Parcel hubs sort small items by hand or on long fixed sorters that can't be moved when the routes change. Our customers want a fleet of small mobile robots instead. Each parcel sorting robot takes one item at a loading station, drives over a raised table to a chute beside its lane, discharges the item sideways and returns. One discharge side is enough. The hall is dry and dusty, at 5 to 40 °C, and people are kept off the table.

The table's mats have a 13.56 MHz tag and a magnet at each 500 mm grid point. A server gives orders by 868 MHz radio. The chargers give 27 V and up to 30 A through two sprung contacts, plus at 55 mm and minus at 66 mm above the mat.

We build warehouse equipment, with our own assembly hall and general workshop. Local suppliers cast, mould, form, machine, weld, print and finish parts, and populate electronics.

| Need | Target or limit |
|---|---|
| Volume | 2,000 a year |
| Works cost | under €1,200 |
| Payload | 5 kg, centred within 50 mm |
| Items | bags to 350 x 300 mm; cartons to 250 x 200 mm, lying flat |
| Speed, acceleration | 2.5 m/s, 1.5 m/s² loaded |
| Turning on the spot | inside a 500 mm circle |
| Height in travel | 210 mm, under the loading spout |
| Mass, empty | 11 kg, for one person to lift |
| Discharge | within 0.8 s, for friction up to 0.5, at least 25 mm beyond the robot's widest point |
| Ridges in the mat | 2 mm, without losing drive |
| Running time, recharge | 4 h, then under 10 min |
| Safety | sees obstacles ahead; stops if control or radio is lost; can be switched off by hand |

## Design

**What the lane asks of the wheels**

I size the drive at the limits: 11 kg of robot and 5 kg of parcel. Accelerating 16 kg at 1.5 m/s² takes 24 N, and rolling resistance at 2% adds 3 N. On two 75 mm wheels that is 27 x 0.0375 / 2 = 0.51 N·m each. At 2.5 m/s they turn at 640 rpm. A 50 W brushless motor with a 5:1 planetary gearhead gives 0.68 N·m at that speed and 1.1 N·m peak.

To turn in the smallest circle, the wheels stand on the body's middle line and the ends are arcs of 220 mm about the turning centre. The drives lie in line with the axles. Each needs 63 mm for bearings and coupling and 100 mm for the gearmotor, so two take 326 of the 330 mm between the wheels. Motors set behind the axle with belts would take the battery's floor space and add two belts to maintain.

Castors at both ends make six wheels, and on a rigid frame a ridge could lift the driven pair. Springs on the drives are the usual cure. But 80 N of spring force, enough for the loaded robot, would leave an empty 9 kg robot (88 N) only 8 N on its castors. I put both drives and the front castors on one pivoted bogie instead. Its pivot is 50 mm ahead of the axle. With the castors trailing, the tyres carry 164/214 x 97/147 = 51% of a centred load, whatever it weighs. At 16 kg that is 80 N, so 27 N of thrust needs a friction of 0.34, or 0.38 with the parcel 50 mm to the rear, which polyurethane on a dry mat should give. The bogie swings from 1.75° nose down to 3.4° nose up. A 2 mm ridge under the drive wheels alone uses about 1.1° of the smaller figure.

The bogie is flat stock: a 6 mm beam, two 8 mm arms and a 3 mm crossbar. It turns on two shoulder screws in plastic bushes.

**Getting the parcel past the wheel**

A cross belt would also discharge sideways, but it needs rollers, tensioning and open sides over which round items roll off. A tipping tray is one moulding with walls, and costs less.

The place of its axis decides the reach. Under the middle of the tray, the lip would swing down into the body. Even at the body's side, level with the deck, a 60° tip brings the lip only 16 mm past the wheel. I put the axis inside the body, 139 mm to the right and 72 mm above the mat. The tray then rolls round the shoulder, and at 60° its lip stands 229 mm from the middle, 42 mm beyond the wheel, and 87 mm up. The tray's sides rise at 27°, so the discharge side still falls 33° when tipped, and tan 33° = 0.65.

The worst moment comes at level, with the parcel 50 mm to the left: 49 N x 0.189 m = 9.3 N·m, and about 11 N·m with the tray. From there it falls, because the load swings over the axis. A 60 W motor with a 51:1 gearhead gives 0.19 x 51 x 0.73 = 7.1 N·m, too little on its own. A motor in line with the hinge doesn't fit either: 128 mm long behind the rear post, its far corner would lie 228 mm from the turning centre, outside the body.

So the motor lies beside the hinge, and a 21 mm crank drives a 36 mm lever through a 57 mm link. This multiplies torque by 3.0 at level, where I need it, and by 1.7 at least in mid-stroke: 21 and 12 N·m. The crank turns 114° for the stroke, which takes 0.32 s at 59 rpm. Starting, stopping and the rest of the parcel's slide, which begins during the tip, come on top, and at a friction of 0.5 the 33° side speeds it up by only 9.81 x (0.545 - 0.5 x 0.839) = 1.2 m/s². A hardened pin in the motor's own frame catches the link at 63°, so a stalled drive doesn't load the chassis.

At its peak of 10 N·m on the crank, the motor would put 10 x 3.0 = 30 N·m on the hinge of a tray that is held down, and press the lever's key at about 340 MPa, close to the yield of S355. The 6.8 A that the driver allows the wheels would be worse still. So the driver limits the tilt motor to its rated 3.5 A. That leaves 21 N·m at level and about 340 x 21/30 = 240 MPa on the key.

The motor fills the right rear, so both steel arms stand in the front half, at 48 and 104 mm. With the parcel 50 mm to the rear, the rear arm lifts 49 x 154/56 = 135 N and the front one holds down 86 N. In travel the tray lies on four rubber pads, so it needs no brake.

**Shell, plate and profile**

At 2,000 a year, moulds for tray, upper shell and tub pay for themselves. PC-ABS takes knocks, and moulding forms bosses, ribs and screw towers in one shot, which thermoformed skins would need as added pieces. Walls are 2.5 mm, and 3 mm in the tray; outer walls and ribs are drafted. The upper shell needs one slide, for the sensor window.

Inside, the cost aim decides against castings. The chassis is a 3 mm laser-cut 6061 plate with clinch nuts. It needs no mould or die, and its holes can move after the pilot run. Crank, link, lever and tray arms are laser-cut S355, with reamed bores. The drive mounts are sawn from one extruded channel, and bearing seat and gearhead pilot are bored in line. The tyres are TPU, moulded onto turned hubs.

I buy the gearmotors, Oldham couplings, castors, plastic bushes, rubber pads and battery.

**Power, signals and stopping**

At a mean 17 W, 4 h needs 68 Wh. A lithium titanate pack of 24 V and 2.9 Ah holds 70 Wh and accepts 29 A, so a charge takes about 6 min. Other lithium cells would be lighter, but few accept ten times their capacity in amperes. The two contacts sit in a port at the tail, below a latching push button.

The tag reader lies in the plastic tub, 19.5 mm above the mat, over an opening in the chassis. A range finder looks out through a tinted visor. It sees about 2 m, while braking from 2.5 m/s at 1.5 m/s² would take 2.1 m. For an obstacle the controller therefore brakes at 2 m/s², which takes 1.56 m and leaves 0.44 m, or 0.17 s, to react. With the help of rolling resistance this needs 16 x 2 - 3 = 29 N, or 0.54 N·m at each wheel, and a friction of 0.36, or 0.40 with the parcel 50 mm to the rear. A relay drops when the button is let out, the supply fails or the controller's pulses stop, and it lays the motors on a 1 ohm resistor, which brakes them. The controller also ends its pulses when it has heard nothing from the server for 0.5 s, in which the robot covers at most 0.5 x 2.5 = 1.25 m and still watches the lane ahead. For this the server must call the robots at least every 0.2 s, which has to be agreed with those who run it.

No lead goes to shell or tray; a Hall switch on the front post senses the level tray by a magnet in the arm. Two looms pass the ends of the battery, so that it lifts out between them.

**Building and opening it**

Drives, bogie, rear castors and tilt unit are built on the bench and bolted to the chassis, which drops into the tub. Wheels, the driver, main and lamp boards, battery and most leads follow, then the shell over the arms, the carrier plate and the tray. To change a battery, one undoes six tray screws, two in the carrier, eight in the shell and four in the straps. Twenty screws is slow, and I accept it because the pack charges in place.

**Against the brief**

- Works cost: not costed, so open until parts and labour are added up against €1,200. The tray, laser-cut plates, springless bogie and single tilt motor serve it.
- Payload: met by the drive, 21 N·m against 11 at level; the tray's sag behind the arms is to be tested.
- Items: met for a centred 250 x 200 mm carton, which lies flat either way round, but with its long side across the robot it has less than 1 mm to spare; missed off centre, where it soon leans on a slope or a rib. To lie flat 50 mm off centre it needs a level floor out to 125 + 50 = 175 mm, past the tray's own side at 171 mm, so the tray must grow before release, and its reach, turning circle and mass have to be worked out again. Bags are to be tested: the corners of a flat 350 x 300 mm bag reach 230 mm from the middle, past the rim, and must fold up.
- Speed and acceleration: met on ratings at 24 V, 2.5 m/s and 0.68 against 0.51 N·m; the speed left on a nearly empty pack has to be worked out, and grip to be tested.
- Turning circle: met, 440 mm, but open again for the larger tray.
- Height: met, 185 mm.
- Mass: 9 kg budgeted, to be weighed.
- Discharge: reach met at 42 mm with the tray as drawn, friction at 0.65; the 0.8 s isn't shown, so tip and slide must be calculated together, then tested.
- Ridges: met by geometry, 1.1° of the bogie's 1.75°; grip to be tested.
- Running time and recharge: 6 min on paper; 4.1 h leaves no reserve for the pack's age or a hall at 5 °C, so the pack needs more capacity before release. Both are to be tested.
- Safety: met on paper by the button, the relay and the limit of 0.5 s on radio silence, provided that the server calls every 0.2 s. An obstacle stop takes 1.56 m of the 2 m that the range finder sees. The resistor's pull fades with speed, and how far the robot runs on it is still to be calculated. Stopping is to be tested. There is no bumper.
- Dust, 5 to 40 °C: not shown. The wheel bearings are sealed and the slots have a floor over the boards, but dust can reach the tilt drive, and the motors' heat under the shell must be checked for a hall at 40 °C.

Other weak spots remain. The open parts of the arm slots have no guard or seal, so the controller brings the empty tray down on at most 1 A. Its own weight helps it down, and the motor adds no more than 7.1/3.5 x 3.0 = 6 N·m at level, which can still pinch a finger. The slots therefore need a guard that also keeps dust out; it isn't in the model yet. The model still has the smaller tray.

design.py (build123d, millimetres) builds the pieces and their assembly, and ends with product, the parts list, where each made piece names the folder of its shop programs. Its other words: bodies: what moves as one, the first standing still; joins: how the copies of a body hold; joints: a tree, each at 0 in the pose drawn; stops: copies that meet at the end of a range; loops: pins that close a linkage; rolls: how it runs on the floor; order: each copy with the way it comes from, and how far; show: about six seconds of the product at work; along: threaded on before the wire is fixed; carries: the load of its use; yearly: how many are made in a year; spec: the ratings, loads, sizes and flows of such a product; drives: what moves each axis; tools: tool points with their payload; harnesses: wires and cables with their ends, holds and runs, cut to length. Part 1 of 3:

FILE: design.py
"""Tilt-tray parcel sorting robot. X forward, Y left, Z up; the origin is on the mat between the drive wheels."""

import math
from functools import cache

from build123d import *


# Body: its ends are arcs about the turning centre
BODY_R, BODY_HALF, CORNER_R = 220, 176, 60
DECK_Z, SHOULDER_R = 124, 22
WALL, RIB, DRAFT = 2.5, 1.4, 0.75
SEAM = [(-226, 90), (-215, 80), (-205, 71), (-189, 59), (-170, 50), (-145, 46), (-112, 51), (-75, 61), (-40, 72), (0, 78),
        (40, 73), (70, 66), (102, 57), (137, 49), (168, 45), (190, 47), (208, 50), (226, 56)]  # x and z of the shell's lower edge
SHELL_FOOT_Z = 40
LIP_INSET, LIP_H, SEAM_GAP = 1.7, 3, 0.3  # stepped lip
TUB_Z, TUB_TOP_Z, TUB_FILLET = 8, 90, 12
FLOOR_Z = TUB_Z + WALL
SHELL_SCREWS = [(x, side * y, side * angle) for x, y, angle in ((140, 155, 53), (52, 165, 90), (-52, 165, 90), (-170, 122, 144)) for side in (1, -1)]  # x, y and the way the notch opens
NOTCH_W, NOTCH_Z, TOWER_Z = 10, 104, 77
DECK_RIB_X, FLOOR_RIB_X, FLOOR_RIB_Y = (-130, 10), (-100, -18), 128
TOWER_D, INSERT_D, INSERT_L, INSERT_DEPTH, INSERT_FLOOR = 10, 5, 8, 8.8, 1.2  # the hole for an M4 heat-set insert, whose knurl melts into the wall
PAD_X, PAD_Y, PAD_D, PAD_HOLE = 167, 55, 15, 6
VISOR = [(0, 99), (138, 101), (131, 90.5), (50, 85), (45, 75), (0, 74.5)]  # y and z of half the window
VISOR_BACK_X, VISOR_DRAFT, PANE_PLAY = 155, 0.6, 0.25
LAMP_X, LAMP_PITCH, LAMP_SIZE = -183, 23, (12, 18)
PORT_W, PORT_LOW, PORT_TOP, PORT_R, PORT_GAP = 74, 47, 89, 5, 0.6
PORT_Z = (PORT_LOW + PORT_TOP) / 2
SLOT_W, SLOT_Y = 10, (-137, 35)
TROUGH_Y, TROUGH_Z, TROUGH_T = -55, 118.5, 2  # over the boards the slots have a floor
WELL_W, WELL_Y = 80, 164  # wheel well: its width and its back wall

# Wheels
WHEEL_D, TYRE_W, TRACK = 75, 22, 352
AXLE_Z = WHEEL_D / 2
WHEEL_Y = (TRACK - TYRE_W) / 2  # inner face
HUB_D, HUB_MOUTH_D, HUB_FLOOR_D, HUB_DISH, HUB_PCD = 50, 45, 31, 8, 20
HUB_RIDGE_D, HUB_RIDGE_W, HUB_SOCKET, HUB_COUNTERBORE, HUB_SINK = 60, 14, 6, 6, 4

# Tray
TRAY_WALL, TRAY_UNDER_Z, TRAY_FOOT_Z, TRAY_LIP_Z, TRAY_TOP_Z = 3, 139, 135, 158, 185
TRAY_FLOOR_Z = TRAY_UNDER_Z + TRAY_WALL
TRAY_R, TRAY_LEAN, TRAY_BOWL_R, BOWL_DIP = 214, 26, 26, 0.05  # end walls: radius at the top, lean, blend, and how far under the floor it runs out
RAMP_Y, RAMP_ANGLE, RAMP_R, TRAY_HALF = 138, 27, 40, 171
SKIRT_R, SKIRT_HALF, SKIRT_T = 187, 146, 1.4
PAD_SEAT_D = 16  # flat seats on the rest pads
TRAY_RIM = [(-122, TRAY_LIP_Z, 3), (-115, 183, 7), (-98, 183, 10), (-72, 163, 24), (-44, TRAY_TOP_Z, 12), (116, 184, 4), (122, TRAY_LIP_Z, 3)]  # y, z and radius along the front wall
RAMP_RIB_W, RAMP_RIB_L, RAMP_RIB_H, RAMP_RIB_PITCH = 2.6, 100, 1, 9
RAMP_RIBS = [0, *(side * x for side in (1, -1) for x in (49, *range(96, 151, RAMP_RIB_PITCH)))]
RAMP_RIB_R, RAMP_RIB_SINK = 56, 0.15  # the blend with which each rib runs out into the floor
TRAY_RIB_X, TRAY_RIB_Y = (-104, -48, 0, 48, 104), (-95, -42, 10, 95)

# Tilt axis and arms
HINGE_Y, HINGE_Z, TILT, TILT_STOP = -139, 72, 60, 63  # tipped, the ramp falls 33 degrees
ARM_X, ARM_T, ARM_W = (48, 104), 8, 16
TRAY_SCREW_Y = (-95, 10)
TRAY_SCREWS = [(x, TRAY_SCREW_Y[0]) for x in ARM_X]  # through the carrier into the arms
CARRIER_SCREWS = [(-ARM_X[1], y) for y in TRAY_SCREW_Y] + [(x, TRAY_SCREW_Y[1]) for x in ARM_X]
TRAY_BUSH_D, TRAY_BUSH_FLANGE_D, TRAY_BUSH_FLANGE_T, TRAY_BUSH_PLAY = 8.5, 12, 1.5, 0.4
TRAY_BUSH_L = TRAY_FLOOR_Z - TRAY_FOOT_Z - 0.1  # just under the carrying face

# Chassis and what the tub holds
CHASSIS_Z, CHASSIS_T, CHASSIS_R, CHASSIS_HALF = 13, 3, 208, 157
BASE_Z = CHASSIS_Z + CHASSIS_T
TUB_SCREWS = [(x, side * y) for x, y in ((80, 148), (-124, 135), (-30, 50)) for side in (1, -1)] + [(130, 0), (-185, 0)]
CASTOR_X, CASTOR_Y = (158, -153), 55
CASTOR_WELL_D, CASTOR_WELL_T, CASTOR_WELL_Z = 60, 2, 38  # the wells keep what the castors throw out of the tub
READER_X, READER_Z, READER_SIZE, READER_HOLES = 76, 19.5, (80, 62), (72, 54)
MOTOR_SLOT = (26, 210, 4)  # the wheel gearmotors dip into it
BATTERY_AT, BATTERY_SIZE = (-76, 45), (72, 200, 70)
CHASSIS_WINDOWS, WINDOW = [(-80, -108), (BATTERY_AT[0], 0), (BATTERY_AT[0], 90)], (48, 70, 10)  # lightening windows
BATTERY_LUG = (40, 2.4)
BATTERY_LUGS = [(BATTERY_AT[0], BATTERY_AT[1] + side * (BATTERY_SIZE[1] / 2 + 1.6)) for side in (1, -1)]

# Charging port
PORT_BACK_X, PORT_EAR_Y = -193, 46
CONTACT_SIZE, CONTACT_Z = (56, 8, 8), (66, 55)  # minus above plus
CONTACT_HOLES, STUD_HOLE = (-21, 9), 4.3  # the lower contact is turned round, so that the ring terminals pass each other
BUTTON_Y, BUTTON_Z, BUTTON_HOLE = 10, 78.5, 12.2
SLEEVE_D, SLEEVE_PLAY, SLEEVE_FLANGE_D, SLEEVE_FLANGE_T = 7, 0.4, 10, 2
SLEEVE_RELIEF_D, SLEEVE_RELIEF = 11, 0.3  # a sleeve that carries a ring terminal bears on its contact alone; the other one clamps the wall

# Fasteners: clearance holes, and the holes that clinch nuts are pressed into
CLEAR, CLINCH = {3: 3.4, 4: 4.5}, {3: 4.2, 4: 5.4}
SINK_D, HEAD_SINK = 9.2, 0.12  # countersink for ISO 10642 M4, and how far the head lies under its rim
DOWEL_D, DOWEL_L, DOWEL_HOLE, DOWEL_DEPTH, FOOT_THREAD = 4, 8, 4.1, 6, 10
DOWEL_FIT = 0.02  # the holes that hold m6 pins are reamed so much under size
SLIP, LEAD_IN = 0.04, 0.4  # what a running or sliding fit takes off its shaft, and the chamfer of a seat
BUSH_PLAY = 0.04  # the bore of a plain bush is E10 once it is pressed in

# Wheel drive, along the axle from the wheel's inner face
BEARING_BORE, BEARING_D, BEARING_W = 10, 26, 8  # 6000-2RS C3; the outer rings slide into an H7 bore, between its shoulder and a circlip
JOURNAL_D = 10.004  # k5
SPACER_BORE, SPACER_D, SPACER_L, INNER_SPACER_BORE = 22, 25.8, 6, 10.2
FLANGE_D, FLANGE_T, NECK_D, SHAFT_END = 28, 5, 13, -42.5
MOUNT_W, MOUNT_TOP, MOUNT_FOOT, MOUNT_BASE_T = 35, 18.5, -27, 10  # its foot faces forward, to the axle beam
MOUNT_FACE, MOUNT_BACK, MOTOR_FACE, MOTOR_FLANGE_T = -6, -33, -63, 5
BEARING_FRONT = MOUNT_FACE - 3
BEARING_BACK = BEARING_FRONT - 2 * BEARING_W - SPACER_L
BORE_GROOVE, WHEEL_GROOVE, HINGE_GROOVE = (27.2, 1.3), (9.6, 1.1), (11.5, 1.1)  # DIN 472 and DIN 471: diameter and width
MOUNT_SCREWS = [(side * 10, z) for z in (-19, -46) for side in (1, -1)]
MOUNT_DOWELS = [(0, -12), (0, -54)]
COUPLING_D, COUPLING_L, COUPLING_HUB, COUPLING_SHOULDER = 19.1, 25.4, 9.7, -33.5
GEARHEAD_D, GEARHEAD_PCD, ACCESS_D = 42, 35, 6
WHEEL_MOTOR = {"gear": 30, "length": 100, "pilot": 22, "screw": 3, "shaft": 8, "reach": 16}
TILT_MOTOR = {"gear": 52, "length": 128, "pilot": 25, "screw": 4, "shaft": 12, "reach": 29}
WHEEL_TIP_D = WHEEL_MOTOR["shaft"] - 0.01  # h7, in the coupling's clamp
SOCKET_R, PHASE_SOCKET, ENCODER_SOCKET = 29, 19, 6  # height of the sockets' mouths, and their places from the motor's rear

# Tilt drive
HINGE_D, HINGE_SEAT, HINGE_ENDS = 12, 14, (-42, 128)
POST_T, FRAME_X, POST_X, BOSS_R = 10, -37, 113, 14
TILT_MOTOR_AT = (-88, 84)
GEARHEAD_POCKET, GEARHEAD_SINK, PILOT_DEPTH, SHAFT_HOLE = 43, 5, 2.5, 14  # sunk in the frame, the gearhead's face is 11 from the middle of the link
LEVER_X, LEVER_T, LEVER_L, LEVER_ANGLE, CRANK_L, LINK_L, LINK_W = -10, 12, 36, 65, 21, 57, 8
PIN_D, PIN_L, PIN_THREAD, PIN_SEAT, EYE_R = 8, 12, 6, 10, 9  # ISO 7379 shoulder screws
PIN_SINK, PIN_STANDOFF = 2, 1.3  # the counterbore that locates a shoulder, and the room for the bush's flange
KEY_W, KEY_L, KEY_SEAT, KEYWAY_TO = 4, 8, 3.5, 7.8  # DIN 6885: seat and keyway from the axis
KEY_SEAT_L = KEY_L + KEY_W + 0.2
HINGE_SPACER_BORE, HINGE_SPACER_D, HINGE_SPACER_PLAY = 12.2, 16, 0.1
HINGE_SPACER_L = ARM_X[1] - ARM_X[0] - ARM_T - HINGE_SPACER_PLAY
ARM_STEM_Y, ARM_BEND_R, ARM_TOE_Y, ARM_HEAD_H = -70, 32, -105, 10
ARM_SCREW_Y = (TRAY_SCREW_Y[0], ARM_STEM_Y)
STEM_SCREWS = [(x, ARM_STEM_Y) for x in ARM_X]
CARRIER_T, CARRIER_MARGIN, CARRIER_WINDOW_X, CARRIER_WINDOW = 5, 11, -60, (64, 56, 10)
CARRIER_Z = TRAY_FOOT_Z - CARRIER_T
HOME_R, HALL_THREAD, HALL_L, MAGNET_D, MAGNET_SEAT, MAGNET_T = 26, 8, 30, 6, 6.1, 3
STOP_D, STOP_ALONG = 8, 12  # the stop pin, and how far from the crank's pin the link meets it
FRAME_RIM = 26  # round the gearhead's axis
FRAME_SLOPE = (2, 40)  # from the hinge, along Y: where the shoulder begins to rise over the stop pin, and where it reaches the top
FRAME_FOOT, FRAME_SCREWS, FRAME_DOWELS = 73, (-6, 22, 65), (8, 54)  # from the hinge, along Y
POST_FOOT, POST_SCREWS, POST_DOWELS = 29, (-7, 22), (2, 13)

# Castors
CASTOR_D, CASTOR_W, CASTOR_H, CASTOR_TRAIL, CASTOR_PLATE, CASTOR_BOLTS = 32, 13, 45, 11, 42, (32, 32)
CASTOR_PLATE_T, SHEET, BEND_R = 2, 2.5, 4
BRIDGE_W, BRIDGE_HALF, BRIDGE_FOOT, BRIDGE_BOLTS = 46, 91, 22, (22, 210)
BRIDGE_Z = CASTOR_H + SHEET

# Bogie: both drives and the front castors ride on one pivoted frame, which shares out the load and keeps all six wheels on the mat
PIVOT_X, PIVOT_Z = 50, 32.5
BEAM_X, BEAM_T, BEAM_HALF = -MOUNT_FOOT, 6, 158
RAIL_Y, RAIL_T, RAIL_H, RAIL_SCREW_PITCH = 94, 8, 25, 13  # the castor arms
RAIL_X = (BEAM_X + BEAM_T, CASTOR_X[0] + BRIDGE_W / 2)
CROSSBAR_T, CROSSBAR_HALF, CROSSBAR_BOLTS = 3, 100, (28, 2 * RAIL_Y)
BLOCK_SIZE, BLOCK_BOLTS = (25, 15, 25), 16
BLOCK_FACE_Y = RAIL_Y + RAIL_T / 2 + PIN_STANDOFF
BLOCK_Y = BLOCK_FACE_Y + BLOCK_SIZE[1] / 2

# Battery straps and boards
STRAP_Y, STRAP_W, STRAP_T, STRAP_FOOT, STRAP_BOLTS = (-5, 95), 20, 2, 14, 94
FOAM, FOAM_R, FOAM_SQUEEZE = (60, 18, 6), 2, 2
BATTERY_TOP = BASE_Z + BATTERY_SIZE[2]
BOARD_T, BOARD_R, BOARD_POST = 1.6, 3, 40
MAIN_AT, MAIN_SIZE, MAIN_HOLES, AERIAL_AT = (71, 0), (70, 100), (60, 90), (27, -27)
DRIVER_AT, DRIVER_SIZE, DRIVER_HOLES = (79, 105), (86, 100), (76, 90)
SENSOR_X, SENSOR_Z, SENSOR_SIZE, SENSOR_HOLES, SENSOR_POST, BRACKET_T = 202, 87, (44, 20), 34, 8, 2
SENSOR_BOLTS = [(SENSOR_X - 14, side * 8) for side in (-1, 1)]
LAMP_BOARD_X, LAMP_BOARD_SIZE, LAMP_HOLES, LAMP_POST = -173, (32, 68), 58, 60

UP, DOWN = (Align.CENTER, Align.CENTER, Align.MIN), (Align.CENTER, Align.CENTER, Align.MAX)
FAR = 300  # beyond every piece


def tan(degrees):
    return math.tan(math.radians(degrees))


def polar(radius, degrees, about=(0, 0)):
    return (about[0] + radius * math.cos(math.radians(degrees)), about[1] + radius * math.sin(math.radians(degrees)))


def grid(size, about=(0, 0)):
    """The four corners of a hole pattern."""
    return [(about[0] + i * size[0] / 2, about[1] + j * size[1] / 2) for i in (-1, 1) for j in (-1, 1)]


def outline(corners):
    """A sketch through corners (u, v) or (u, v, radius)."""
    turning = sum(a[0] * b[1] - b[0] * a[1] for a, b in zip(corners, [*corners[1:], corners[0]]))
    with BuildSketch() as sketch:
        Polygon(*[c[:2] for c in corners][::1 if turning > 0 else -1], align=None)
        for u, v, radius in (c for c in corners if len(c) == 3):
            fillet(sketch.vertices().sort_by_distance((u, v, 0))[0], radius)
    return sketch.sketch


def turned(corners):
    """A solid of revolution about Z through corners (r, z) or (r, z, radius)."""
    with BuildPart() as solid:
        revolve(Plane.XZ * outline(corners), Axis.Z)
    return solid.part


def plan(radius, half, corner):
    """A disc with two flat sides."""
    with BuildSketch() as sketch:
        with Locations(Rot(0, 0, 90)):
            Circle(radius)
        Rectangle(2 * FAR, 2 * half, mode=Mode.INTERSECT)
        fillet(sketch.vertices(), corner)
    return sketch.sketch


def drafted(sketch, start, end, angle=DRAFT):
    """The sketch, at its size on z = start, narrowing toward z = end."""
    level = Plane((0, 0, start), z_dir=(0, 0, end - start))
    with BuildPart() as solid:
        extrude(Pos(0, 0, start) * sketch, abs(end - start), dir=level.z_dir)
        draft(solid.faces() - solid.faces().filter_by(Axis.Z), level, angle)
    return solid.part


def peg(d, start, end, angle=DRAFT):
    """A drafted boss or core pin, d across at z = start."""
    return turned([(0, start), (d / 2, start), (d / 2 - abs(end - start) * tan(angle), end), (0, end)])


def pad(length, width, radius, start, end, angle=DRAFT):
    """A drafted block or rib with round corners."""
    with BuildSketch() as sketch:
        RectangleRounded(length, width, radius) if radius else Rectangle(length, width)
    return drafted(sketch.sketch, start, end, angle)


def countersink(depth):
    """The hole of a countersunk M4 screw, down from z = 0."""
    return turned([(0, 0), (SINK_D / 2, 0), (CLEAR[4] / 2, (CLEAR[4] - SINK_D) / 2), (CLEAR[4] / 2, -depth), (0, -depth)])


def at_shell_screws():
    return [Location((x, y, 0), angle) for x, y, angle in SHELL_SCREWS]


# ---------------------------------------------------------------- shell, tub and tray


@cache
def dome(inset):
    """The upper shell's form, so far inside its skin."""
    with BuildPart() as solid:
        add(drafted(plan(BODY_R - inset, BODY_HALF - inset, CORNER_R - inset), SHELL_FOOT_Z, DECK_Z - inset))
        fillet(solid.edges().group_by(Axis.Z)[-1], SHOULDER_R - inset)
    return solid.part


@cache
def under_seam(rise):
    """All that lies below the wavy seam, raised by rise."""
    wave = [(x, z + rise) for x, z in SEAM]
    with BuildPart() as solid:
        with BuildSketch(Plane.XZ):
            with BuildLine():
                Spline(*wave)
                Polyline(wave[-1], (FAR, wave[-1][1]), (FAR, -FAR), (-FAR, -FAR), (-FAR, wave[0][1]), wave[0])
            make_face()
        extrude(amount=FAR, both=True)
    return solid.part


def screw_notches(grow):
    """The eight screw notches in the shoulder, larger by grow."""
    with BuildSketch() as sketch:
        SlotCenterPoint((15, 0), (0, 0), NOTCH_W + 2 * grow)
    with BuildPart() as notches:
        with Locations(*at_shell_screws()):
            add(drafted(sketch.sketch, NOTCH_Z - grow, DECK_Z + 5, -1.5))
    return notches.part


def visor_prism(grow, angle=0):
    """The visor's outline, larger by grow, drawn out along X with this draft."""
    with BuildSketch() as window:
        add(outline(VISOR + [(-y, z) for y, z in VISOR[-2:0:-1]]))
        if grow:
            offset(amount=grow, kind=Kind.INTERSECTION)
        fillet([v for v in window.vertices() if abs(v.X) > 1], 1)
    with BuildPart() as prism:
        if angle:
            add(Plane.YZ * drafted(window.sketch, VISOR_BACK_X, BODY_R + 1, angle))
        else:
            extrude(Plane.YZ.offset(VISOR_BACK_X) * window.sketch, FAR - VISOR_BACK_X)
    return prism.part


def port_notch(closed, opened):
    """The notch for the charging port in shell or tub, from its closed end at z = closed to z = opened."""
    half = PORT_W / 2 + PORT_GAP
    mouth = half + abs(opened - closed) * tan(DRAFT)
    with BuildPart() as notch:
        extrude(Plane.YZ.offset(-FAR) * outline([(-half, closed, PORT_R), (half, closed, PORT_R), (mouth, opened), (-mouth, opened)]), FAR + PORT_BACK_X - 10, dir=(1, 0, 0))
    return notch.part


def arm_slots():
    """The two slots in the deck: open where the arms swing, and only grooves from there on."""
    under = TROUGH_Z - TROUGH_T
    with BuildPart() as slots:
        with Locations(*[(x, sum(SLOT_Y) / 2) for x in ARM_X]):
            add(pad(SLOT_W, SLOT_Y[1] - SLOT_Y[0], 2.5, under, DECK_Z + 1, -DRAFT))
        with Locations((0, TROUGH_Y + FAR / 2)):
            add(pad(FAR, FAR, 0, under - 1, TROUGH_Z, 3), mode=Mode.SUBTRACT)
    return slots.part


@cache
def make_upper_shell():
    ceiling = DECK_Z - WALL
    slots = [(x, sum(SLOT_Y) / 2) for x in ARM_X]
    slot_length = SLOT_Y[1] - SLOT_Y[0]
    with BuildPart() as room:  # the hollow, less its bosses and ribs
        add(dome(WALL))
        add(screw_notches(2), mode=Mode.SUBTRACT)
        with Locations(*at_shell_screws()):
            add(peg(9.4, NOTCH_Z, TOWER_Z), mode=Mode.SUBTRACT)
        with Locations(*slots):  # collars under the arm slots
            add(pad(SLOT_W + 3.6, slot_length + 3.6, 4, DECK_Z, TROUGH_Z - TROUGH_T), mode=Mode.SUBTRACT)
        with Locations(*[(x, 0) for x in DECK_RIB_X]):
            add(pad(RIB, 270, 0, DECK_Z, ceiling - 5), mode=Mode.SUBTRACT)
    with BuildPart() as rebate:
        extrude(plan(BODY_R - LIP_INSET, BODY_HALF - LIP_INSET, CORNER_R - LIP_INSET), DECK_Z)
        add(under_seam(LIP_H), mode=Mode.INTERSECT)
    with BuildPart() as shell:
        add(dome(0))
        for cutter in (room.part, under_seam(0), rebate.part, screw_notches(0), visor_prism(0), arm_slots(), port_notch(PORT_TOP + PORT_GAP, PORT_LOW)):
            add(cutter, mode=Mode.SUBTRACT)
        with Locations(*at_shell_screws()):
            add(peg(CLEAR[4], TOWER_Z, NOTCH_Z + 1, -DRAFT), mode=Mode.SUBTRACT)
        with BuildSketch(Plane.XY.offset(DECK_Z)):
            with GridLocations(2 * PAD_X, 2 * PAD_Y, 2, 2):
                Circle(PAD_HOLE / 2)
            with Locations((LAMP_X, 0)), GridLocations(0, LAMP_PITCH, 1, 3):
                RectangleRounded(*LAMP_SIZE, 2)
        extrude(amount=-WALL - 1, mode=Mode.SUBTRACT)
    return shell.part


@cache
def make_visor():
    """Its dark tint passes the range finder's infrared."""
    with BuildPart() as flange:  # bonded behind the shell's wall
        add(visor_prism(3.5, VISOR_DRAFT))
        add(dome(WALL + 0.1), mode=Mode.INTERSECT)
    with BuildPart() as hollow:
        add(visor_prism(-PANE_PLAY - 1.8, VISOR_DRAFT))
        add(dome(2), mode=Mode.INTERSECT)
    with BuildPart() as visor:
        add(visor_prism(-PANE_PLAY, VISOR_DRAFT))
        add(dome(0), mode=Mode.INTERSECT)
        add(flange.part)
        add(dome(WALL + 1.9), mode=Mode.SUBTRACT)
        add(hollow.part, mode=Mode.SUBTRACT)
    return visor.part


def make_lamp_lens():
    """Three windows on one flange, which is bonded under the deck at z = 0."""
    with BuildPart() as lens:
        add(pad(LAMP_SIZE[0] + 6, 2 * LAMP_PITCH + LAMP_SIZE[1] + 8, 3, -1.5, 0, 2))
        with GridLocations(0, LAMP_PITCH, 1, 3):
            add(pad(LAMP_SIZE[0] - 2 * PANE_PLAY, LAMP_SIZE[1] - 2 * PANE_PLAY, 2, 0, WALL + 0.5, 1.5))
            add(pad(LAMP_SIZE[0] - 3.3, LAMP_SIZE[1] - 3.3, 1, -1.5, WALL - 1, 1.5), mode=Mode.SUBTRACT)
    return lens.part


@cache
def basin(inset):
    """The tub's form with its wheel wells, so far inside its skin."""
    step = LIP_INSET + SEAM_GAP + inset
    with BuildPart() as solid:
        add(drafted(plan(BODY_R - step, BODY_HALF - step, CORNER_R - step), TUB_TOP_Z, TUB_Z + inset))
        fillet(solid.edges().group_by(Axis.Z)[0], TUB_FILLET - inset)
        with GridLocations(0, 2 * WELL_Y + 40, 1, 2):
            add(pad(WELL_W + 2 * inset, 40 + 2 * inset, 1.5 + inset, TUB_TOP_Z + 1, 0, -DRAFT), mode=Mode.SUBTRACT)
    return solid.part


def tower_cores(grow):
    """The hollows of the screw towers, open to the underside, larger by grow."""
    with BuildPart() as cores:
        with Locations(*at_shell_screws()), Locations((0.7, 0)):
            add(pad(TOWER_D - 2.2 + 2 * grow, TOWER_D - 3.6 + 2 * grow, 3 + grow, TOWER_Z - INSERT_DEPTH - INSERT_FLOOR + grow, 0, -DRAFT))
    return cores.part


@cache
def make_tub():
    with BuildPart() as room:  # the hollow, less its ribs
        add(basin(WALL))
        with Locations(*[(x, 0) for x in FLOOR_RIB_X]):
            add(pad(RIB, 290, 0, CHASSIS_Z, TUB_Z, -1), mode=Mode.SUBTRACT)
        with GridLocations(0, 2 * FLOOR_RIB_Y, 1, 2):
            add(pad(200, RIB, 0, CHASSIS_Z, TUB_Z, -1), mode=Mode.SUBTRACT)
    with BuildPart() as tub:
        add(basin(0))
        add(room.part, mode=Mode.SUBTRACT)
        add(under_seam(LIP_H - SEAM_GAP), mode=Mode.INTERSECT)
        # Towers, bosses, lugs, wells and holes
        add(towers())
        add(tower_cores(0), mode=Mode.SUBTRACT)
        with Locations(*[(x, y, TOWER_Z) for x, y, _ in SHELL_SCREWS]):
            Hole(INSERT_D / 2, INSERT_DEPTH)
        with Locations(*TUB_SCREWS):
            add(peg(10, FLOOR_Z - 1, CHASSIS_Z, 3))
            with Locations(Location((0, 0, TUB_Z), (180, 0, 0))):
                add(countersink(CHASSIS_Z - TUB_Z), mode=Mode.SUBTRACT)
        with Locations(*grid(READER_HOLES, (READER_X, 0))):
            add(peg(6.6, FLOOR_Z - 1, READER_Z, 1.5))
            with Locations((0, 0, FLOOR_Z)):
                Cylinder(1.15, READER_Z, align=UP, mode=Mode.SUBTRACT)
        with Locations(*BATTERY_LUGS):
            add(pad(*BATTERY_LUG, 0.6, FLOOR_Z - 1, BASE_Z + 8))
        with Locations(*CASTORS):
            add(peg(CASTOR_WELL_D + 2 * CASTOR_WELL_T, FLOOR_Z - 1, CASTOR_WELL_Z, 1))
            add(peg(CASTOR_WELL_D, TUB_Z, CASTOR_WELL_Z), mode=Mode.SUBTRACT)
        with Locations(*STRAP_SCREWS):  # room for their tips
            add(peg(7, FLOOR_Z, FLOOR_Z - 1, 10), mode=Mode.SUBTRACT)
        add(tub_notches(), mode=Mode.SUBTRACT)
    return tub.part


def towers():
    """Round toward the middle, and flat where they join the wall; the insert's boss stands free on top."""
    r = TOWER_D / 2
    section = outline([(-r, -r, r - 0.2), (r + 1.7, -r), (r + 1.7, r), (-r, r, r - 0.2)])
    with BuildPart() as solid:
        with Locations(*at_shell_screws()):
            add(drafted(section, TOWER_Z - INSERT_L, TUB_Z, -DRAFT))
            add(peg(TOWER_D - 0.6, TOWER_Z, TOWER_Z - INSERT_DEPTH, -DRAFT))
        add(basin(WALL / 2), mode=Mode.INTERSECT)
    return solid.part


def tub_notches():
    """The wheel shafts and the charging port drop into these as the chassis goes in."""
    notch = outline([(-8, AXLE_Z - 11, 7), (8, AXLE_Z - 11, 7), (11, TUB_TOP_Z), (-11, TUB_TOP_Z)])
    with BuildPart() as notches:
        for side in (1, -1):
            extrude(Plane.XZ.offset(side * (WELL_Y - 2)) * notch, 4, both=True)
        add(port_notch(PORT_LOW - PORT_GAP, TUB_TOP_Z + 5))
    return notches.part


@cache
def dish(inset):
    """The tray's form, so far inside its underside: a round bowl between two ramps."""
    floor, top = TRAY_UNDER_Z + inset, TRAY_TOP_Z + 5
    heel = TRAY_R - (TRAY_TOP_Z - TRAY_UNDER_Z) * tan(TRAY_LEAN) - inset * tan(45 - TRAY_LEAN / 2)
    foot = RAMP_Y - inset * tan(RAMP_ANGLE / 2)
    reach = foot + (top + 1 - floor) / tan(RAMP_ANGLE)
    with BuildPart() as solid:
        add(turned([(0, floor - BOWL_DIP), (heel, floor - BOWL_DIP, TRAY_BOWL_R - inset), (heel + (top - floor) * tan(TRAY_LEAN), top), (0, top)]), rotation=(0, 0, 90))
        trough = outline([(-foot, floor, RAMP_R - inset), (foot, floor, RAMP_R - inset), (reach, top + 1), (-reach, top + 1)])
        extrude(Plane.YZ * trough, FAR, both=True, mode=Mode.INTERSECT)
    return solid.part


@cache
def over_rim(drop=0):
    """All that lies above the tray's rim: low at the sides, high at the ends, with a scallop in each end."""
    rim = [(-FAR, TRAY_LIP_Z), *TRAY_RIM, (FAR, TRAY_LIP_Z)]
    profile = outline([*((y, z - drop, *r) for y, z, *r in rim), (FAR, FAR), (-FAR, FAR)])
    with BuildPart() as solid:
        for way in (1, -1):
            extrude(Plane((0, 0, 0), (0, way, 0), (way, 0, 0)) * profile, FAR, dir=(way, 0, 0))
    return solid.part


def ramp_ribs():
    """They keep bags from clinging to the discharge side, and carry its slope on through the bowl's steep corners, so that a wide carton climbs out."""
    floor, half = TRAY_FLOOR_Z - RAMP_RIB_SINK, RAMP_RIB_L / 2
    ramp = RAMP_Y + (TRAY_LIP_Z - TRAY_UNDER_Z) / tan(RAMP_ANGLE) - (TRAY_WALL + RAMP_RIB_H) / math.sin(math.radians(RAMP_ANGLE))
    bowl = TRAY_R - (TRAY_TOP_Z - TRAY_LIP_Z) * tan(TRAY_LEAN) - TRAY_WALL
    profile = outline([(-half, DECK_Z), (half, DECK_Z), (half, floor), ((TRAY_LIP_Z - floor) / tan(RAMP_ANGLE), floor, RAMP_RIB_R), (0, TRAY_LIP_Z), (-half, TRAY_LIP_Z)])
    with BuildPart() as rib:
        add(pad(RAMP_RIB_W, RAMP_RIB_L, 0, TRAY_UNDER_Z, TRAY_TOP_Z, 1))
        extrude(Plane.YZ * profile, RAMP_RIB_W, both=True, mode=Mode.INTERSECT)
    with BuildPart() as ribs:  # each is as high as the lip where a corner that overhangs it would meet the wall
        with Locations(*[(x, -min(ramp, math.sqrt(bowl**2 - (abs(x) + RAMP_RIB_PITCH) ** 2))) for x in RAMP_RIBS]):
            add(rib.part)
    return ribs.part


@cache
def make_tray():
    screws = TRAY_SCREWS + CARRIER_SCREWS
    with BuildPart() as room:
        add(dish(TRAY_WALL))
        add(ramp_ribs(), mode=Mode.SUBTRACT)
    with BuildPart() as tray:
        add(drafted(plan(SKIRT_R, SKIRT_HALF, 20), TRAY_FOOT_Z, TRAY_LIP_Z - 5, -8))
        add(drafted(plan(SKIRT_R - SKIRT_T, SKIRT_HALF - SKIRT_T, 20 - SKIRT_T), TRAY_FOOT_Z, TRAY_LIP_Z), mode=Mode.SUBTRACT)
        with Locations(*[(x, 0) for x in TRAY_RIB_X]):
            add(pad(RIB, 2 * SKIRT_HALF - SKIRT_T, 0, TRAY_FOOT_Z, TRAY_LIP_Z, -1))
        for y in TRAY_RIB_Y:
            with Locations((0, y)):
                add(pad(2 * math.sqrt((SKIRT_R - SKIRT_T / 2) ** 2 - y**2), RIB, 0, TRAY_FOOT_Z, TRAY_LIP_Z, -1))
        with Locations(*screws):
            add(peg(TRAY_BUSH_FLANGE_D + 3, TRAY_FOOT_Z, TRAY_LIP_Z, -1))
        with GridLocations(2 * PAD_X, 2 * PAD_Y, 2, 2):
            add(peg(PAD_SEAT_D, TRAY_UNDER_Z, TRAY_FLOOR_Z, -3))
        add(dish(0))
        add(room.part, mode=Mode.SUBTRACT)
        add(over_rim(), mode=Mode.SUBTRACT)
        add(pad(2 * FAR, 2 * TRAY_HALF, 0, TRAY_TOP_Z + 1, DECK_Z), mode=Mode.INTERSECT)  # blunt side lips
        with Locations(*screws):
            add(peg(TRAY_BUSH_FLANGE_D + TRAY_BUSH_PLAY, TRAY_FOOT_Z + TRAY_BUSH_L - TRAY_BUSH_FLANGE_T, TRAY_LIP_Z, -1), mode=Mode.SUBTRACT)
            add(peg(TRAY_BUSH_D + TRAY_BUSH_PLAY, TRAY_FLOOR_Z, DECK_Z, -1), mode=Mode.SUBTRACT)
    return tray.part


def make_tray_bush():
    """It stands on the carrier and takes the screw's clamp; its flange holds the tray's floor down."""
    shank, flange, neck = TRAY_BUSH_D / 2, TRAY_BUSH_FLANGE_D / 2, TRAY_BUSH_L - TRAY_BUSH_FLANGE_T
    with BuildPart() as bush:
        add(turned([(0, 0), (shank, 0), (shank, neck), (flange, neck), (flange, TRAY_BUSH_L), (0, TRAY_BUSH_L)]))
        with Locations((0, 0, TRAY_BUSH_L)):
            add(countersink(TRAY_BUSH_L), mode=Mode.SUBTRACT)
    return bush.part


def make_rest_pad():
    height = TRAY_UNDER_Z - DECK_Z
    return turned([(0, height), (PAD_D / 2 - 0.3, height, 1.2), (PAD_D / 2, 0), (PAD_HOLE / 2, 0), (PAD_HOLE / 2, -WALL), (PAD_HOLE / 2 + 0.8, -WALL), (1.8, -WALL - 4), (0, -WALL - 4)])


CONTACTS = [Location((0, z - PORT_Z, 0), turn) for z, turn in zip(CONTACT_Z, (0, 180))]
TERMINALS = [contact * Pos(x, 0) for contact, x in zip(CONTACTS, CONTACT_HOLES[::-1])]


def make_contact_holder():
    """An open pocket: its back lies on z = 0, its mouth follows the tail, and x runs across the robot."""
    height, depth = PORT_TOP - PORT_LOW, BODY_R + PORT_BACK_X
    with BuildPart() as holder:
        add(pad(PORT_W, height, PORT_R, 0, depth))
        with BuildSketch():  # ears
            SlotCenterToCenter(2 * PORT_EAR_Y, 14)
        extrude(amount=WALL)
        add(pad(PORT_W - 2 * WALL, height - 2 * WALL, PORT_R - WALL, depth, WALL), mode=Mode.SUBTRACT)
        with Locations((0, 0, PORT_BACK_X)):
            Cylinder(BODY_R - 1, 2 * height, rotation=(90, 0, 0), mode=Mode.INTERSECT)
        with GridLocations(2 * PORT_EAR_Y, 0, 2, 1):
            Hole(2.25)
        with Locations(*CONTACTS), Locations(*[(x, 0) for x in CONTACT_HOLES]):
            Hole((SLEEVE_D + SLEEVE_PLAY) / 2)
        with Locations(*TERMINALS):
            add(peg(SLEEVE_RELIEF_D, 0, SLEEVE_RELIEF), mode=Mode.SUBTRACT)
        with Locations((-BUTTON_Y, BUTTON_Z - PORT_Z)):
            Hole(BUTTON_HOLE / 2)
    return holder.part


def make_charging_contact():
    """A bar that is screwed on from behind, so that nothing stands above its face."""
    with BuildPart() as contact:
        Box(*CONTACT_SIZE, align=UP)
        with Locations(*[(x, 0) for x in CONTACT_HOLES]):
            Hole(2)
    return contact.part


def make_contact_sleeve():
    """It passes the holder's wall, so that contact and ring terminal are clamped metal to metal."""
    bore, shank, flange = STUD_HOLE / 2, SLEEVE_D / 2, SLEEVE_FLANGE_D / 2
    return turned([(bore, -SLEEVE_FLANGE_T), (flange, -SLEEVE_FLANGE_T), (flange, 0), (shank, 0), (shank, WALL), (bore, WALL)])


# ---------------------------------------------------------------- wheels; z runs outward along the axle

RIDGE_Z = ((TYRE_W - HUB_RIDGE_W) / 2, (TYRE_W + HUB_RIDGE_W) / 2)
HUB_RIM = [(HUB_D / 2, RIDGE_Z[0]), (HUB_RIDGE_D / 2, RIDGE_Z[0]), (HUB_RIDGE_D / 2, RIDGE_Z[1]), (HUB_D / 2, RIDGE_Z[1])]
HUB_SCREWS = [polar(HUB_PCD / 2, angle) for angle in (90, 210, 330)]


def make_hub():
    rim, socket, floor = HUB_D / 2, FLANGE_D / 2, TYRE_W - HUB_DISH
    with BuildPart() as hub:
        add(turned([(0, HUB_SOCKET), (socket, HUB_SOCKET), (socket, 0.5), (socket + 0.5, 0), (rim - 0.5, 0), (rim, 0.5), *HUB_RIM,
                    (rim, TYRE_W - 0.5), (rim - 0.5, TYRE_W), (HUB_MOUTH_D / 2, TYRE_W), (HUB_FLOOR_D / 2, floor), (0, floor)]))
        with Locations(*[(x, y, floor) for x, y in HUB_SCREWS]):
            CounterBoreHole(CLEAR[3] / 2, HUB_COUNTERBORE / 2, HUB_SINK)
    return hub.part


def make_tyre():
    tread, crown = WHEEL_D / 2, 0.5
    with BuildPart() as tyre:
        with BuildSketch(Plane.XZ) as section:
            with BuildLine():
                Polyline((tread - crown, 0.5), (HUB_D / 2, 0.5), *HUB_RIM, (HUB_D / 2, TYRE_W - 0.5), (tread - crown, TYRE_W - 0.5))
                ThreePointArc((tread - crown, TYRE_W - 0.5), (tread, TYRE_W / 2), (tread - crown, 0.5))
            make_face()
            fillet(section.vertices().group_by(Axis.X)[-1], 3.5)
        revolve(axis=Axis.Z)
    return tyre.part


def gearhead_holes():
    return [polar(GEARHEAD_PCD / 2, angle) for angle in (45, 135, 225, 315)]


def make_wheel_shaft():
    flange, journal, groove, land, tip = (FLANGE_D - SLIP) / 2, JOURNAL_D / 2, WHEEL_GROOVE[0] / 2, (BEARING_BORE - SLIP) / 2, WHEEL_TIP_D / 2
    back, clip = HUB_SOCKET - FLANGE_T, BEARING_BACK - WHEEL_GROOVE[1]
    with BuildPart() as shaft:
        add(turned([(0, HUB_SOCKET), (flange - 0.5, HUB_SOCKET), (flange, HUB_SOCKET - 0.5), (flange, back), (NECK_D / 2, back, 1), (NECK_D / 2, BEARING_FRONT),
                    (journal, BEARING_FRONT), (journal, BEARING_BACK), (groove, BEARING_BACK), (groove, clip), (land, clip), (land, COUPLING_SHOULDER),
                    (tip, COUPLING_SHOULDER), (tip, SHAFT_END + 0.5), (tip - 0.5, SHAFT_END), (0, SHAFT_END)]))
        with Locations(*[(x, y, HUB_SOCKET) for x, y in HUB_SCREWS]):
            Hole(1.5, FLANGE_T)
    return shaft.part


def make_bearing_spacer():
    return ring(SPACER_BORE, SPACER_D, SPACER_L)


def make_inner_spacer():
    """It keeps the force off the balls as the shaft is pressed in."""
    return ring(INNER_SPACER_BORE, NECK_D, SPACER_L)


def mount_section(stock=0):
    """The channel's section, with stock on its foot and on the gearhead's seat."""
    foot, floor, seat, flange = MOUNT_FOOT - stock, MOUNT_FOOT + MOUNT_BASE_T, MOTOR_FACE - stock, MOTOR_FACE + MOTOR_FLANGE_T
    return outline([(foot, MOUNT_FACE), (MOUNT_TOP, MOUNT_FACE, 1), (MOUNT_TOP, MOUNT_BACK, 1), (floor, MOUNT_BACK, 1), (floor, flange, 1), (MOUNT_TOP, flange, 1), (MOUNT_TOP, seat), (foot, seat)])


def make_drive_mount():
    """A channel: one leg holds the two bearings, the other the gearhead."""
    with BuildPart() as mount:
        extrude(Plane.YZ * mount_section(), MOUNT_W / 2, both=True)
        seat, groove, pilot = BEARING_D / 2, BORE_GROOVE[0] / 2, WHEEL_MOTOR["pilot"] / 2
        add(turned([(0, MOUNT_FACE), (seat + LEAD_IN, MOUNT_FACE), (seat, MOUNT_FACE - LEAD_IN), (seat, BEARING_FRONT + BORE_GROOVE[1]), (groove, BEARING_FRONT + BORE_GROOVE[1]),
                    (groove, BEARING_FRONT), (seat, BEARING_FRONT), (seat, BEARING_BACK), (pilot, BEARING_BACK), (pilot, MOTOR_FACE), (0, MOTOR_FACE)]), mode=Mode.SUBTRACT)
        with Locations(*[(x, y, MOUNT_FACE) for x, y in gearhead_holes()]):  # the gearhead's screws go in through these, on the driver
            CounterBoreHole(CLEAR[3] / 2, ACCESS_D / 2, MOUNT_FACE - MOUNT_BACK + 2)
        for places, d, depth in ((MOUNT_SCREWS, 4, FOOT_THREAD), (MOUNT_DOWELS, DOWEL_D - DOWEL_FIT, DOWEL_DEPTH)):
            with Locations(*[Location((x, MOUNT_FOOT, z), (-90, 0, 0)) for x, z in places]):
                Cylinder(d / 2, depth, align=UP, mode=Mode.SUBTRACT)
    return mount.part


# ---------------------------------------------------------------- tilt drive; x of each flat piece runs along Y, and y up

MOTOR_OFFSET = (TILT_MOTOR_AT[0] - HINGE_Y, TILT_MOTOR_AT[1] - HINGE_Z)


def linkage(tilt):
    """The pins of lever and crank, and the angles of crank and link, at this tilt of the tray."""
    lever = polar(LEVER_L, LEVER_ANGLE + tilt, (HINGE_Y, HINGE_Z))
    span = math.dist(lever, TILT_MOTOR_AT)
    angle = math.degrees(math.atan2(lever[1] - TILT_MOTOR_AT[1], lever[0] - TILT_MOTOR_AT[0]) - math.acos((span**2 + CRANK_L**2 - LINK_L**2) / (2 * span * CRANK_L)))
    crank = polar(CRANK_L, angle, TILT_MOTOR_AT)
    return lever, crank, angle, math.degrees(math.atan2(crank[1] - lever[1], crank[0] - lever[0]))


def stop_place():
    """The link's waist comes down on the stop pin. This stands in the gearmotor's own frame, so that the stalled drive can't twist the chassis."""
    _, crank, _, slope = linkage(TILT_STOP)
    y, z = polar((LINK_W + STOP_D) / 2, slope - 90, polar(-STOP_ALONG, slope, crank))
    return y - HINGE_Y, z - HINGE_Z


LEVER_PIN, CRANK_PIN, CRANK_ANGLE, LINK_ANGLE = linkage(0)
STOP_AT = stop_place()


def keyed_bore(length):
    """A 12 mm bore with its keyway toward -x, and the M4 hole of the set screw over the key."""
    with BuildPart() as bore:
        Cylinder(HINGE_D / 2, length)
        Box(KEYWAY_TO, KEY_W, length, align=(Align.MAX, Align.CENTER, Align.CENTER))
        Cylinder(2, BOSS_R + 1, rotation=(0, -90, 0), align=UP)
    return bore.part


def lever_outline(length, angle):
    """A hub and an eye, joined by their tangents."""
    flank = math.degrees(math.acos((BOSS_R - EYE_R) / length))
    eye = polar(length, angle)
    with BuildSketch() as sketch:
        with BuildLine():
            hub = ThreePointArc(*[polar(BOSS_R, angle + a) for a in (flank, 180, -flank)])
            tip = ThreePointArc(*[polar(EYE_R, angle + a, eye) for a in (-flank, 0, flank)])
            Line(hub @ 1, tip @ 0)
            Line(tip @ 1, hub @ 0)
        make_face()
    return sketch.sketch


def keyed_lever(length, angle):
    with BuildPart() as lever:
        extrude(lever_outline(length, angle), LEVER_T / 2, both=True)
        add(keyed_bore(LEVER_T), mode=Mode.SUBTRACT)
    return lever.part


def make_crank():
    with BuildPart() as crank:
        add(keyed_lever(CRANK_L, 0))
        with Locations((CRANK_L, 0)):
            Hole((PIN_D - DOWEL_FIT) / 2)
    return crank.part


def make_lever():
    with BuildPart() as lever:
        add(keyed_lever(LEVER_L, LEVER_ANGLE))
        with Locations(Location((*polar(LEVER_L, LEVER_ANGLE), -LEVER_T / 2), (180, 0, 0))):
            CounterBoreHole(PIN_THREAD / 2, PIN_D / 2, PIN_SINK)
    return lever.part


def make_link():
    """It runs between frame and crank; its waist passes the motor's shaft."""
    with BuildPart() as link:
        with BuildSketch() as shape:
            Rectangle(LINK_L, LINK_W, align=(Align.MIN, Align.CENTER))
            with Locations((0, 0), (LINK_L, 0)):
                Circle(EYE_R)
            fillet(shape.vertices().filter_by(lambda v: 0 < v.X < LINK_L), 6)
        extrude(amount=ARM_T)
        with Locations((0, 0), (LINK_L, 0)):
            Hole(PIN_SEAT / 2)
    return link.part


def arm_outline():
    """A gooseneck: inboard from the hinge, up through the deck, and a head under the carrier that is short enough to pass the open slot."""
    half, stem = ARM_W / 2, ARM_STEM_Y - HINGE_Y
    top, toe = CARRIER_Z - HINGE_Z, ARM_TOE_Y - HINGE_Y
    under = top - ARM_HEAD_H
    with BuildSketch() as sketch:
        add(outline([(0, -half), (stem + half, -half, ARM_BEND_R + half), (stem + half, top, 1), (toe, top, 1), (toe, under, 4),
                     (stem - half, under, 10), (stem - half, half, ARM_BEND_R - half), (0, half)]))
        Circle(BOSS_R)
        fillet(sketch.vertices().filter_by(lambda v: 0 < v.X < BOSS_R), 10)
    return sketch.sketch


def make_tray_arm():
    with BuildPart() as arm:
        extrude(arm_outline(), ARM_T / 2, both=True)
        add(keyed_bore(ARM_T), mode=Mode.SUBTRACT)
        with Locations((HOME_R, 0, ARM_T / 2)):  # seat of the home magnet
            Hole(MAGNET_SEAT / 2, MAGNET_T)
        with Locations(*[Location((y - HINGE_Y, CARRIER_Z - HINGE_Z, 0), (90, 0, 0)) for y in ARM_SCREW_Y]):
            Cylinder(2, ARM_HEAD_H, align=UP, mode=Mode.SUBTRACT)
    return arm.part


def foot_holes(screws, dowels):
    with BuildPart() as holes:
        for places, d, depth in ((screws, 4, FOOT_THREAD), (dowels, DOWEL_D - DOWEL_FIT, DOWEL_DEPTH)):
            with Locations(*[Location((u, BASE_Z - HINGE_Z, POST_T / 2), (-90, 0, 0)) for u in places]):
                Cylinder(d / 2, depth, align=UP)
    return holes.part


def frame_outline(stock=0):
    """Its shoulder over the hinge leaves room for the head of the lever's pin."""
    foot, top, far = BASE_Z - HINGE_Z, MOTOR_OFFSET[1] + FRAME_RIM, MOTOR_OFFSET[0] + FRAME_RIM
    with BuildSketch() as sketch:
        add(outline([(-BOSS_R, foot - stock), (FRAME_FOOT, foot - stock), (FRAME_FOOT, -12, 10), (far, -2, 10), (far, top, 20), (FRAME_SLOPE[1], top, 20), (FRAME_SLOPE[0], BOSS_R, 5), (-BOSS_R, BOSS_R, 13)]))
        add(outline([(0, foot + 17, 6), (FRAME_FOOT - 13, foot + 17, 6), (FRAME_FOOT - 13, -13, 6), (0, -17, 6)]), mode=Mode.SUBTRACT)
    return sketch.sketch


def make_tilt_frame():
    """The rear hinge post, which also carries the tilt gearmotor and the stop pin."""
    with BuildPart() as frame:
        extrude(frame_outline(), POST_T)
        Hole(HINGE_SEAT / 2)
        with Locations(STOP_AT):
            Hole((STOP_D - DOWEL_FIT) / 2)
        with Locations(MOTOR_OFFSET):
            Hole(SHAFT_HOLE / 2)
            Cylinder(GEARHEAD_POCKET / 2, GEARHEAD_SINK, align=UP, mode=Mode.SUBTRACT)
            Cylinder(TILT_MOTOR["pilot"] / 2, GEARHEAD_SINK + PILOT_DEPTH, align=UP, mode=Mode.SUBTRACT)
            with Locations(*[(x, y, POST_T) for x, y in gearhead_holes()]):
                add(countersink(POST_T), mode=Mode.SUBTRACT)
        add(foot_holes(FRAME_SCREWS, FRAME_DOWELS), mode=Mode.SUBTRACT)
        chamfer(frame.edges().filter_by(GeomType.CIRCLE).group_by(Axis.Z)[0].filter_by(lambda e: e.is_closed and e.radius > 5), LEAD_IN)
    return frame.part


def post_outline(stock=0):
    foot, lug = BASE_Z - HINGE_Z - stock, HOME_R + 9
    return outline([(-BOSS_R, foot), (POST_FOOT, foot), (POST_FOOT, -18, 6), (lug, -8, 6), (lug, BOSS_R, 8), (-BOSS_R, BOSS_R, 12)])


def make_hinge_post():
    with BuildPart() as post:
        extrude(post_outline(), POST_T)
        Hole(HINGE_SEAT / 2)
        with Locations((HOME_R, 0)):  # M8 x 1 for the Hall switch
            Hole(HALL_THREAD / 2)
        add(foot_holes(POST_SCREWS, POST_DOWELS), mode=Mode.SUBTRACT)
        chamfer(post.edges().filter_by(GeomType.CIRCLE).group_by(Axis.Z)[-1].filter_by(lambda e: e.is_closed and e.radius > 5), LEAD_IN)
    return post.part


KEY_X = (LEVER_X, *ARM_X)
# Where the circlip grooves begin: two hold the shaft between its posts, and two the row of lever, spacers and arms
CLIP_X = (FRAME_X - 1.2 - HINGE_GROOVE[1], POST_X + POST_T + 1.2, LEVER_X - LEVER_T / 2 - HINGE_GROOVE[1], ARM_X[1] + ARM_T / 2)


def make_hinge_shaft():
    """Along z, which is the robot's X; the key seats face -x."""
    with BuildPart() as shaft:
        with Locations((0, 0, HINGE_ENDS[0])):
            Cylinder((HINGE_D - SLIP) / 2, HINGE_ENDS[1] - HINGE_ENDS[0], align=UP)
        chamfer(shaft.edges().filter_by(GeomType.CIRCLE), 0.5)
        with BuildSketch(*[Plane.XY.offset(z) for z in CLIP_X]):
            Circle(HINGE_D)
            Circle(HINGE_GROOVE[0] / 2, mode=Mode.SUBTRACT)
        extrude(amount=HINGE_GROOVE[1], mode=Mode.SUBTRACT)
        with BuildSketch(Plane.YZ.offset(-KEY_SEAT)):
            with Locations(*[(0, z) for z in KEY_X]):
                SlotOverall(KEY_SEAT_L, KEY_W, rotation=90)
        extrude(amount=-KEY_W, mode=Mode.SUBTRACT)
    return shaft.part


def make_hinge_spacer():
    return ring(HINGE_SPACER_BORE, HINGE_SPACER_D, HINGE_SPACER_L)


def make_tray_carrier():
    middle, across = sum(TRAY_SCREW_Y) / 2, TRAY_SCREW_Y[1] - TRAY_SCREW_Y[0]
    with BuildPart() as carrier:
        with BuildSketch():
            with Locations((0, middle)):
                RectangleRounded(2 * (ARM_X[1] + CARRIER_MARGIN), across + 2 * CARRIER_MARGIN, 8)
            with Locations((CARRIER_WINDOW_X, middle)):
                RectangleRounded(*CARRIER_WINDOW, mode=Mode.SUBTRACT)
            for places, d in ((TRAY_SCREWS, CLEAR[4]), (CARRIER_SCREWS, CLINCH[4])):
                with Locations(*places):
                    Circle(d / 2, mode=Mode.SUBTRACT)
        extrude(amount=CARRIER_T)
        with Locations(*[(x, y, CARRIER_T) for x, y in STEM_SCREWS]):
            add(countersink(CARRIER_T), mode=Mode.SUBTRACT)
    return carrier.part


# ---------------------------------------------------------------- chassis, castor supports and brackets

SIDES = (1, -1)  # left, right
CASTORS = [(x, side * CASTOR_Y) for x in CASTOR_X for side in SIDES]

TILT_BOLTS = [(x + POST_T / 2, HINGE_Y + u) for x, row in ((FRAME_X, FRAME_SCREWS), (POST_X, POST_SCREWS)) for u in row]
PIVOT_BOLTS = grid((BLOCK_BOLTS, 2 * BLOCK_Y), (PIVOT_X, 0))
UNIT_BOLTS = PIVOT_BOLTS + TILT_BOLTS
BRIDGE_FEET = grid(BRIDGE_BOLTS, (CASTOR_X[1], 0))
BRACKET_BOLTS = BRIDGE_FEET + SENSOR_BOLTS
DOWELS = [(x + POST_T / 2, HINGE_Y + u) for x, row in ((FRAME_X, FRAME_DOWELS), (POST_X, POST_DOWELS)) for u in row]
STRAP_SCREWS = [(BATTERY_AT[0] + side * STRAP_BOLTS / 2, y) for y in STRAP_Y for side in SIDES]
BOARD_POSTS = grid(DRIVER_HOLES, DRIVER_AT) + grid(MAIN_HOLES, MAIN_AT)
LAMP_POSTS = [(LAMP_BOARD_X, side * LAMP_HOLES / 2) for side in SIDES]


def make_chassis():
    with BuildPart() as chassis:
        with BuildSketch():
            add(plan(CHASSIS_R, CHASSIS_HALF, 30))
            for places, d in ((CASTORS, CASTOR_WELL_D + 2 * CASTOR_WELL_T + 2), (UNIT_BOLTS + BRACKET_BOLTS, CLEAR[4]), (DOWELS, DOWEL_HOLE),
                              (TUB_SCREWS + STRAP_SCREWS, CLINCH[4]), (BOARD_POSTS, CLEAR[3])):
                with Locations(*places):
                    Circle(d / 2, mode=Mode.SUBTRACT)
            with Locations(*[(x, y) for x, y, _ in SHELL_SCREWS if abs(y) < CHASSIS_HALF]):  # notches round the corner towers
                Circle(TOWER_D - 1, mode=Mode.SUBTRACT)
            with Locations((READER_X, 0)):  # no metal under the reader's coil
                RectangleRounded(READER_SIZE[0] + 8, READER_SIZE[1] + 12, 6, mode=Mode.SUBTRACT)
            RectangleRounded(*MOTOR_SLOT, mode=Mode.SUBTRACT)
            with Locations(*BATTERY_LUGS):
                RectangleRounded(BATTERY_LUG[0] + 1, BATTERY_LUG[1] + 1, 1, mode=Mode.SUBTRACT)
            with Locations(*CHASSIS_WINDOWS):
                RectangleRounded(*WINDOW, mode=Mode.SUBTRACT)
        extrude(amount=CHASSIS_T)
    return chassis.part


def hat(half, height, foot, t, r):
    """The section of a bent hat: half its outside width, its outside height, the length of its feet, its thickness and the bends' inside radius."""
    right = [(half - t, height - t, r), (half - t, 0, r + t), (half + foot, 0), (half + foot, t), (half, t, r), (half, height, r + t)]
    return outline(right + [(-u, *rest) for u, *rest in right[::-1]])


def castor_holes(x=0):
    return [place for side in SIDES for place in grid(CASTOR_BOLTS, (x, side * CASTOR_Y))]


def make_castor_bridge():
    """It stands on z = 0 over the rear castors; two prongs at its tail carry the charging port."""
    top, tail, ear = BRIDGE_Z - BASE_Z, PORT_BACK_X - CASTOR_X[1], PORT_Z - BASE_Z
    prong = outline([(0, top), (0, top - SHEET), (tail, top - SHEET, BEND_R + SHEET), (tail, ear + 9), (tail + SHEET, ear + 9), (tail + SHEET, top, BEND_R)])
    with BuildPart() as bridge:
        extrude(Plane.YZ * hat(BRIDGE_HALF, top, BRIDGE_FOOT, SHEET, BEND_R), BRIDGE_W / 2, both=True)
        with Locations((-BRIDGE_W / 2, 0, top)):
            Box(8, 2 * PORT_EAR_Y, SHEET, align=DOWN)
        for side in SIDES:
            extrude(Plane.XZ.offset(side * PORT_EAR_Y) * prong, 9, both=True)
        for places, d in ((castor_holes() + grid(BRIDGE_BOLTS), CLINCH[4]), ([(x - CASTOR_X[1], y) for x, y in LAMP_POSTS], CLEAR[3])):
            with Locations(*places):
                Hole(d / 2)
        with Locations(*[(tail, side * PORT_EAR_Y, ear) for side in SIDES]):
            Cylinder(CLINCH[4] / 2, 3 * SHEET, rotation=(0, 90, 0), mode=Mode.SUBTRACT)
    return bridge.part


# Holes in the axle beam, by y and z
DRIVE_BOLTS, DRIVE_DOWELS = ([(side * (WHEEL_Y + z), AXLE_Z + x) for side in SIDES for x, z in places] for places in (MOUNT_SCREWS, MOUNT_DOWELS))
RAIL_BOLTS = [(side * RAIL_Y, PIVOT_Z + up * RAIL_SCREW_PITCH / 2) for side in SIDES for up in SIDES]
RAIL_DOWELS = [(side * RAIL_Y, PIVOT_Z) for side in SIDES]


def make_axle_beam():
    """A flat bar across the robot, about the axle's height; the drives bear on z = 0, and the castor arms on its other face."""
    with BuildPart() as beam:
        Box(2 * BEAM_HALF, MOUNT_W, BEAM_T, align=UP)
        for places, d in ((DRIVE_BOLTS + RAIL_BOLTS, CLEAR[4]), (DRIVE_DOWELS + RAIL_DOWELS, DOWEL_HOLE)):
            with Locations(*[(y, z - AXLE_Z) for y, z in places]):
                Hole(d / 2)
    return beam.part


RAIL_ENDS = [x - PIVOT_X for x in RAIL_X]
RAIL_END_SCREWS = [(RAIL_ENDS[0], 0, up * RAIL_SCREW_PITCH / 2) for up in SIDES]
RAIL_TOP_SCREWS = [(CASTOR_X[0] - PIVOT_X + way * CROSSBAR_BOLTS[0] / 2, 0, RAIL_H / 2) for way in SIDES]


def make_castor_arm():
    """A flat bar on edge, about its pivot: from the axle beam to the crossbar of the front castors."""
    with BuildPart() as arm:
        with Locations((sum(RAIL_ENDS) / 2, 0)):
            Box(RAIL_ENDS[1] - RAIL_ENDS[0], RAIL_T, RAIL_H)
        with Locations(Plane.XZ):
            Hole(PIN_SEAT / 2)
        for places, d, depth in ((RAIL_END_SCREWS, 4, FOOT_THREAD), ([(RAIL_ENDS[0], 0, 0)], DOWEL_D - DOWEL_FIT, DOWEL_DEPTH)):
            with Locations(*places):
                Cylinder(d / 2, depth, rotation=(0, 90, 0), align=UP, mode=Mode.SUBTRACT)
        with Locations(*RAIL_TOP_SCREWS):
            Hole(2, FOOT_THREAD)
    return arm.part


def make_castor_crossbar():
    with BuildPart() as crossbar:
        with BuildSketch():
            RectangleRounded(BRIDGE_W, 2 * CROSSBAR_HALF, 3)
            for places, d in ((castor_holes(), CLINCH[4]), (grid(CROSSBAR_BOLTS), CLEAR[4])):
                with Locations(*places):
                    Circle(d / 2, mode=Mode.SUBTRACT)
        extrude(amount=CROSSBAR_T)
    return crossbar.part


BLOCK_PIN = (0, -BLOCK_SIZE[1] / 2, PIVOT_Z - BASE_Z)


def make_pivot_block():
    with BuildPart() as block:
        Box(*BLOCK_SIZE, align=UP)
        with Locations(Location(BLOCK_PIN, (90, 0, 0))):
            CounterBoreHole(PIN_THREAD / 2, PIN_D / 2, PIN_SINK)
        with GridLocations(BLOCK_BOLTS, 0, 2, 1):
            Cylinder(2, FOOT_THREAD, align=UP, mode=Mode.SUBTRACT)
    return block.part


def swing(x, z):
    """How far the bogie turns until its edge at x and z lies on the chassis."""
    reach = math.dist((x, z), (PIVOT_X, PIVOT_Z))
    return round(math.degrees(math.asin((PIVOT_Z - BASE_Z) / reach) - math.asin((PIVOT_Z - z) / reach)), 2)


BOGIE_SWING = [-swing(RAIL_X[1], PIVOT_Z - RAIL_H / 2), swing(-MOUNT_TOP, AXLE_Z - MOUNT_W / 2)]  # nose down, and nose up
STRAP_H = BATTERY_SIZE[2] + FOAM[2] - FOAM_SQUEEZE  # inside: it squeezes the foam by a third
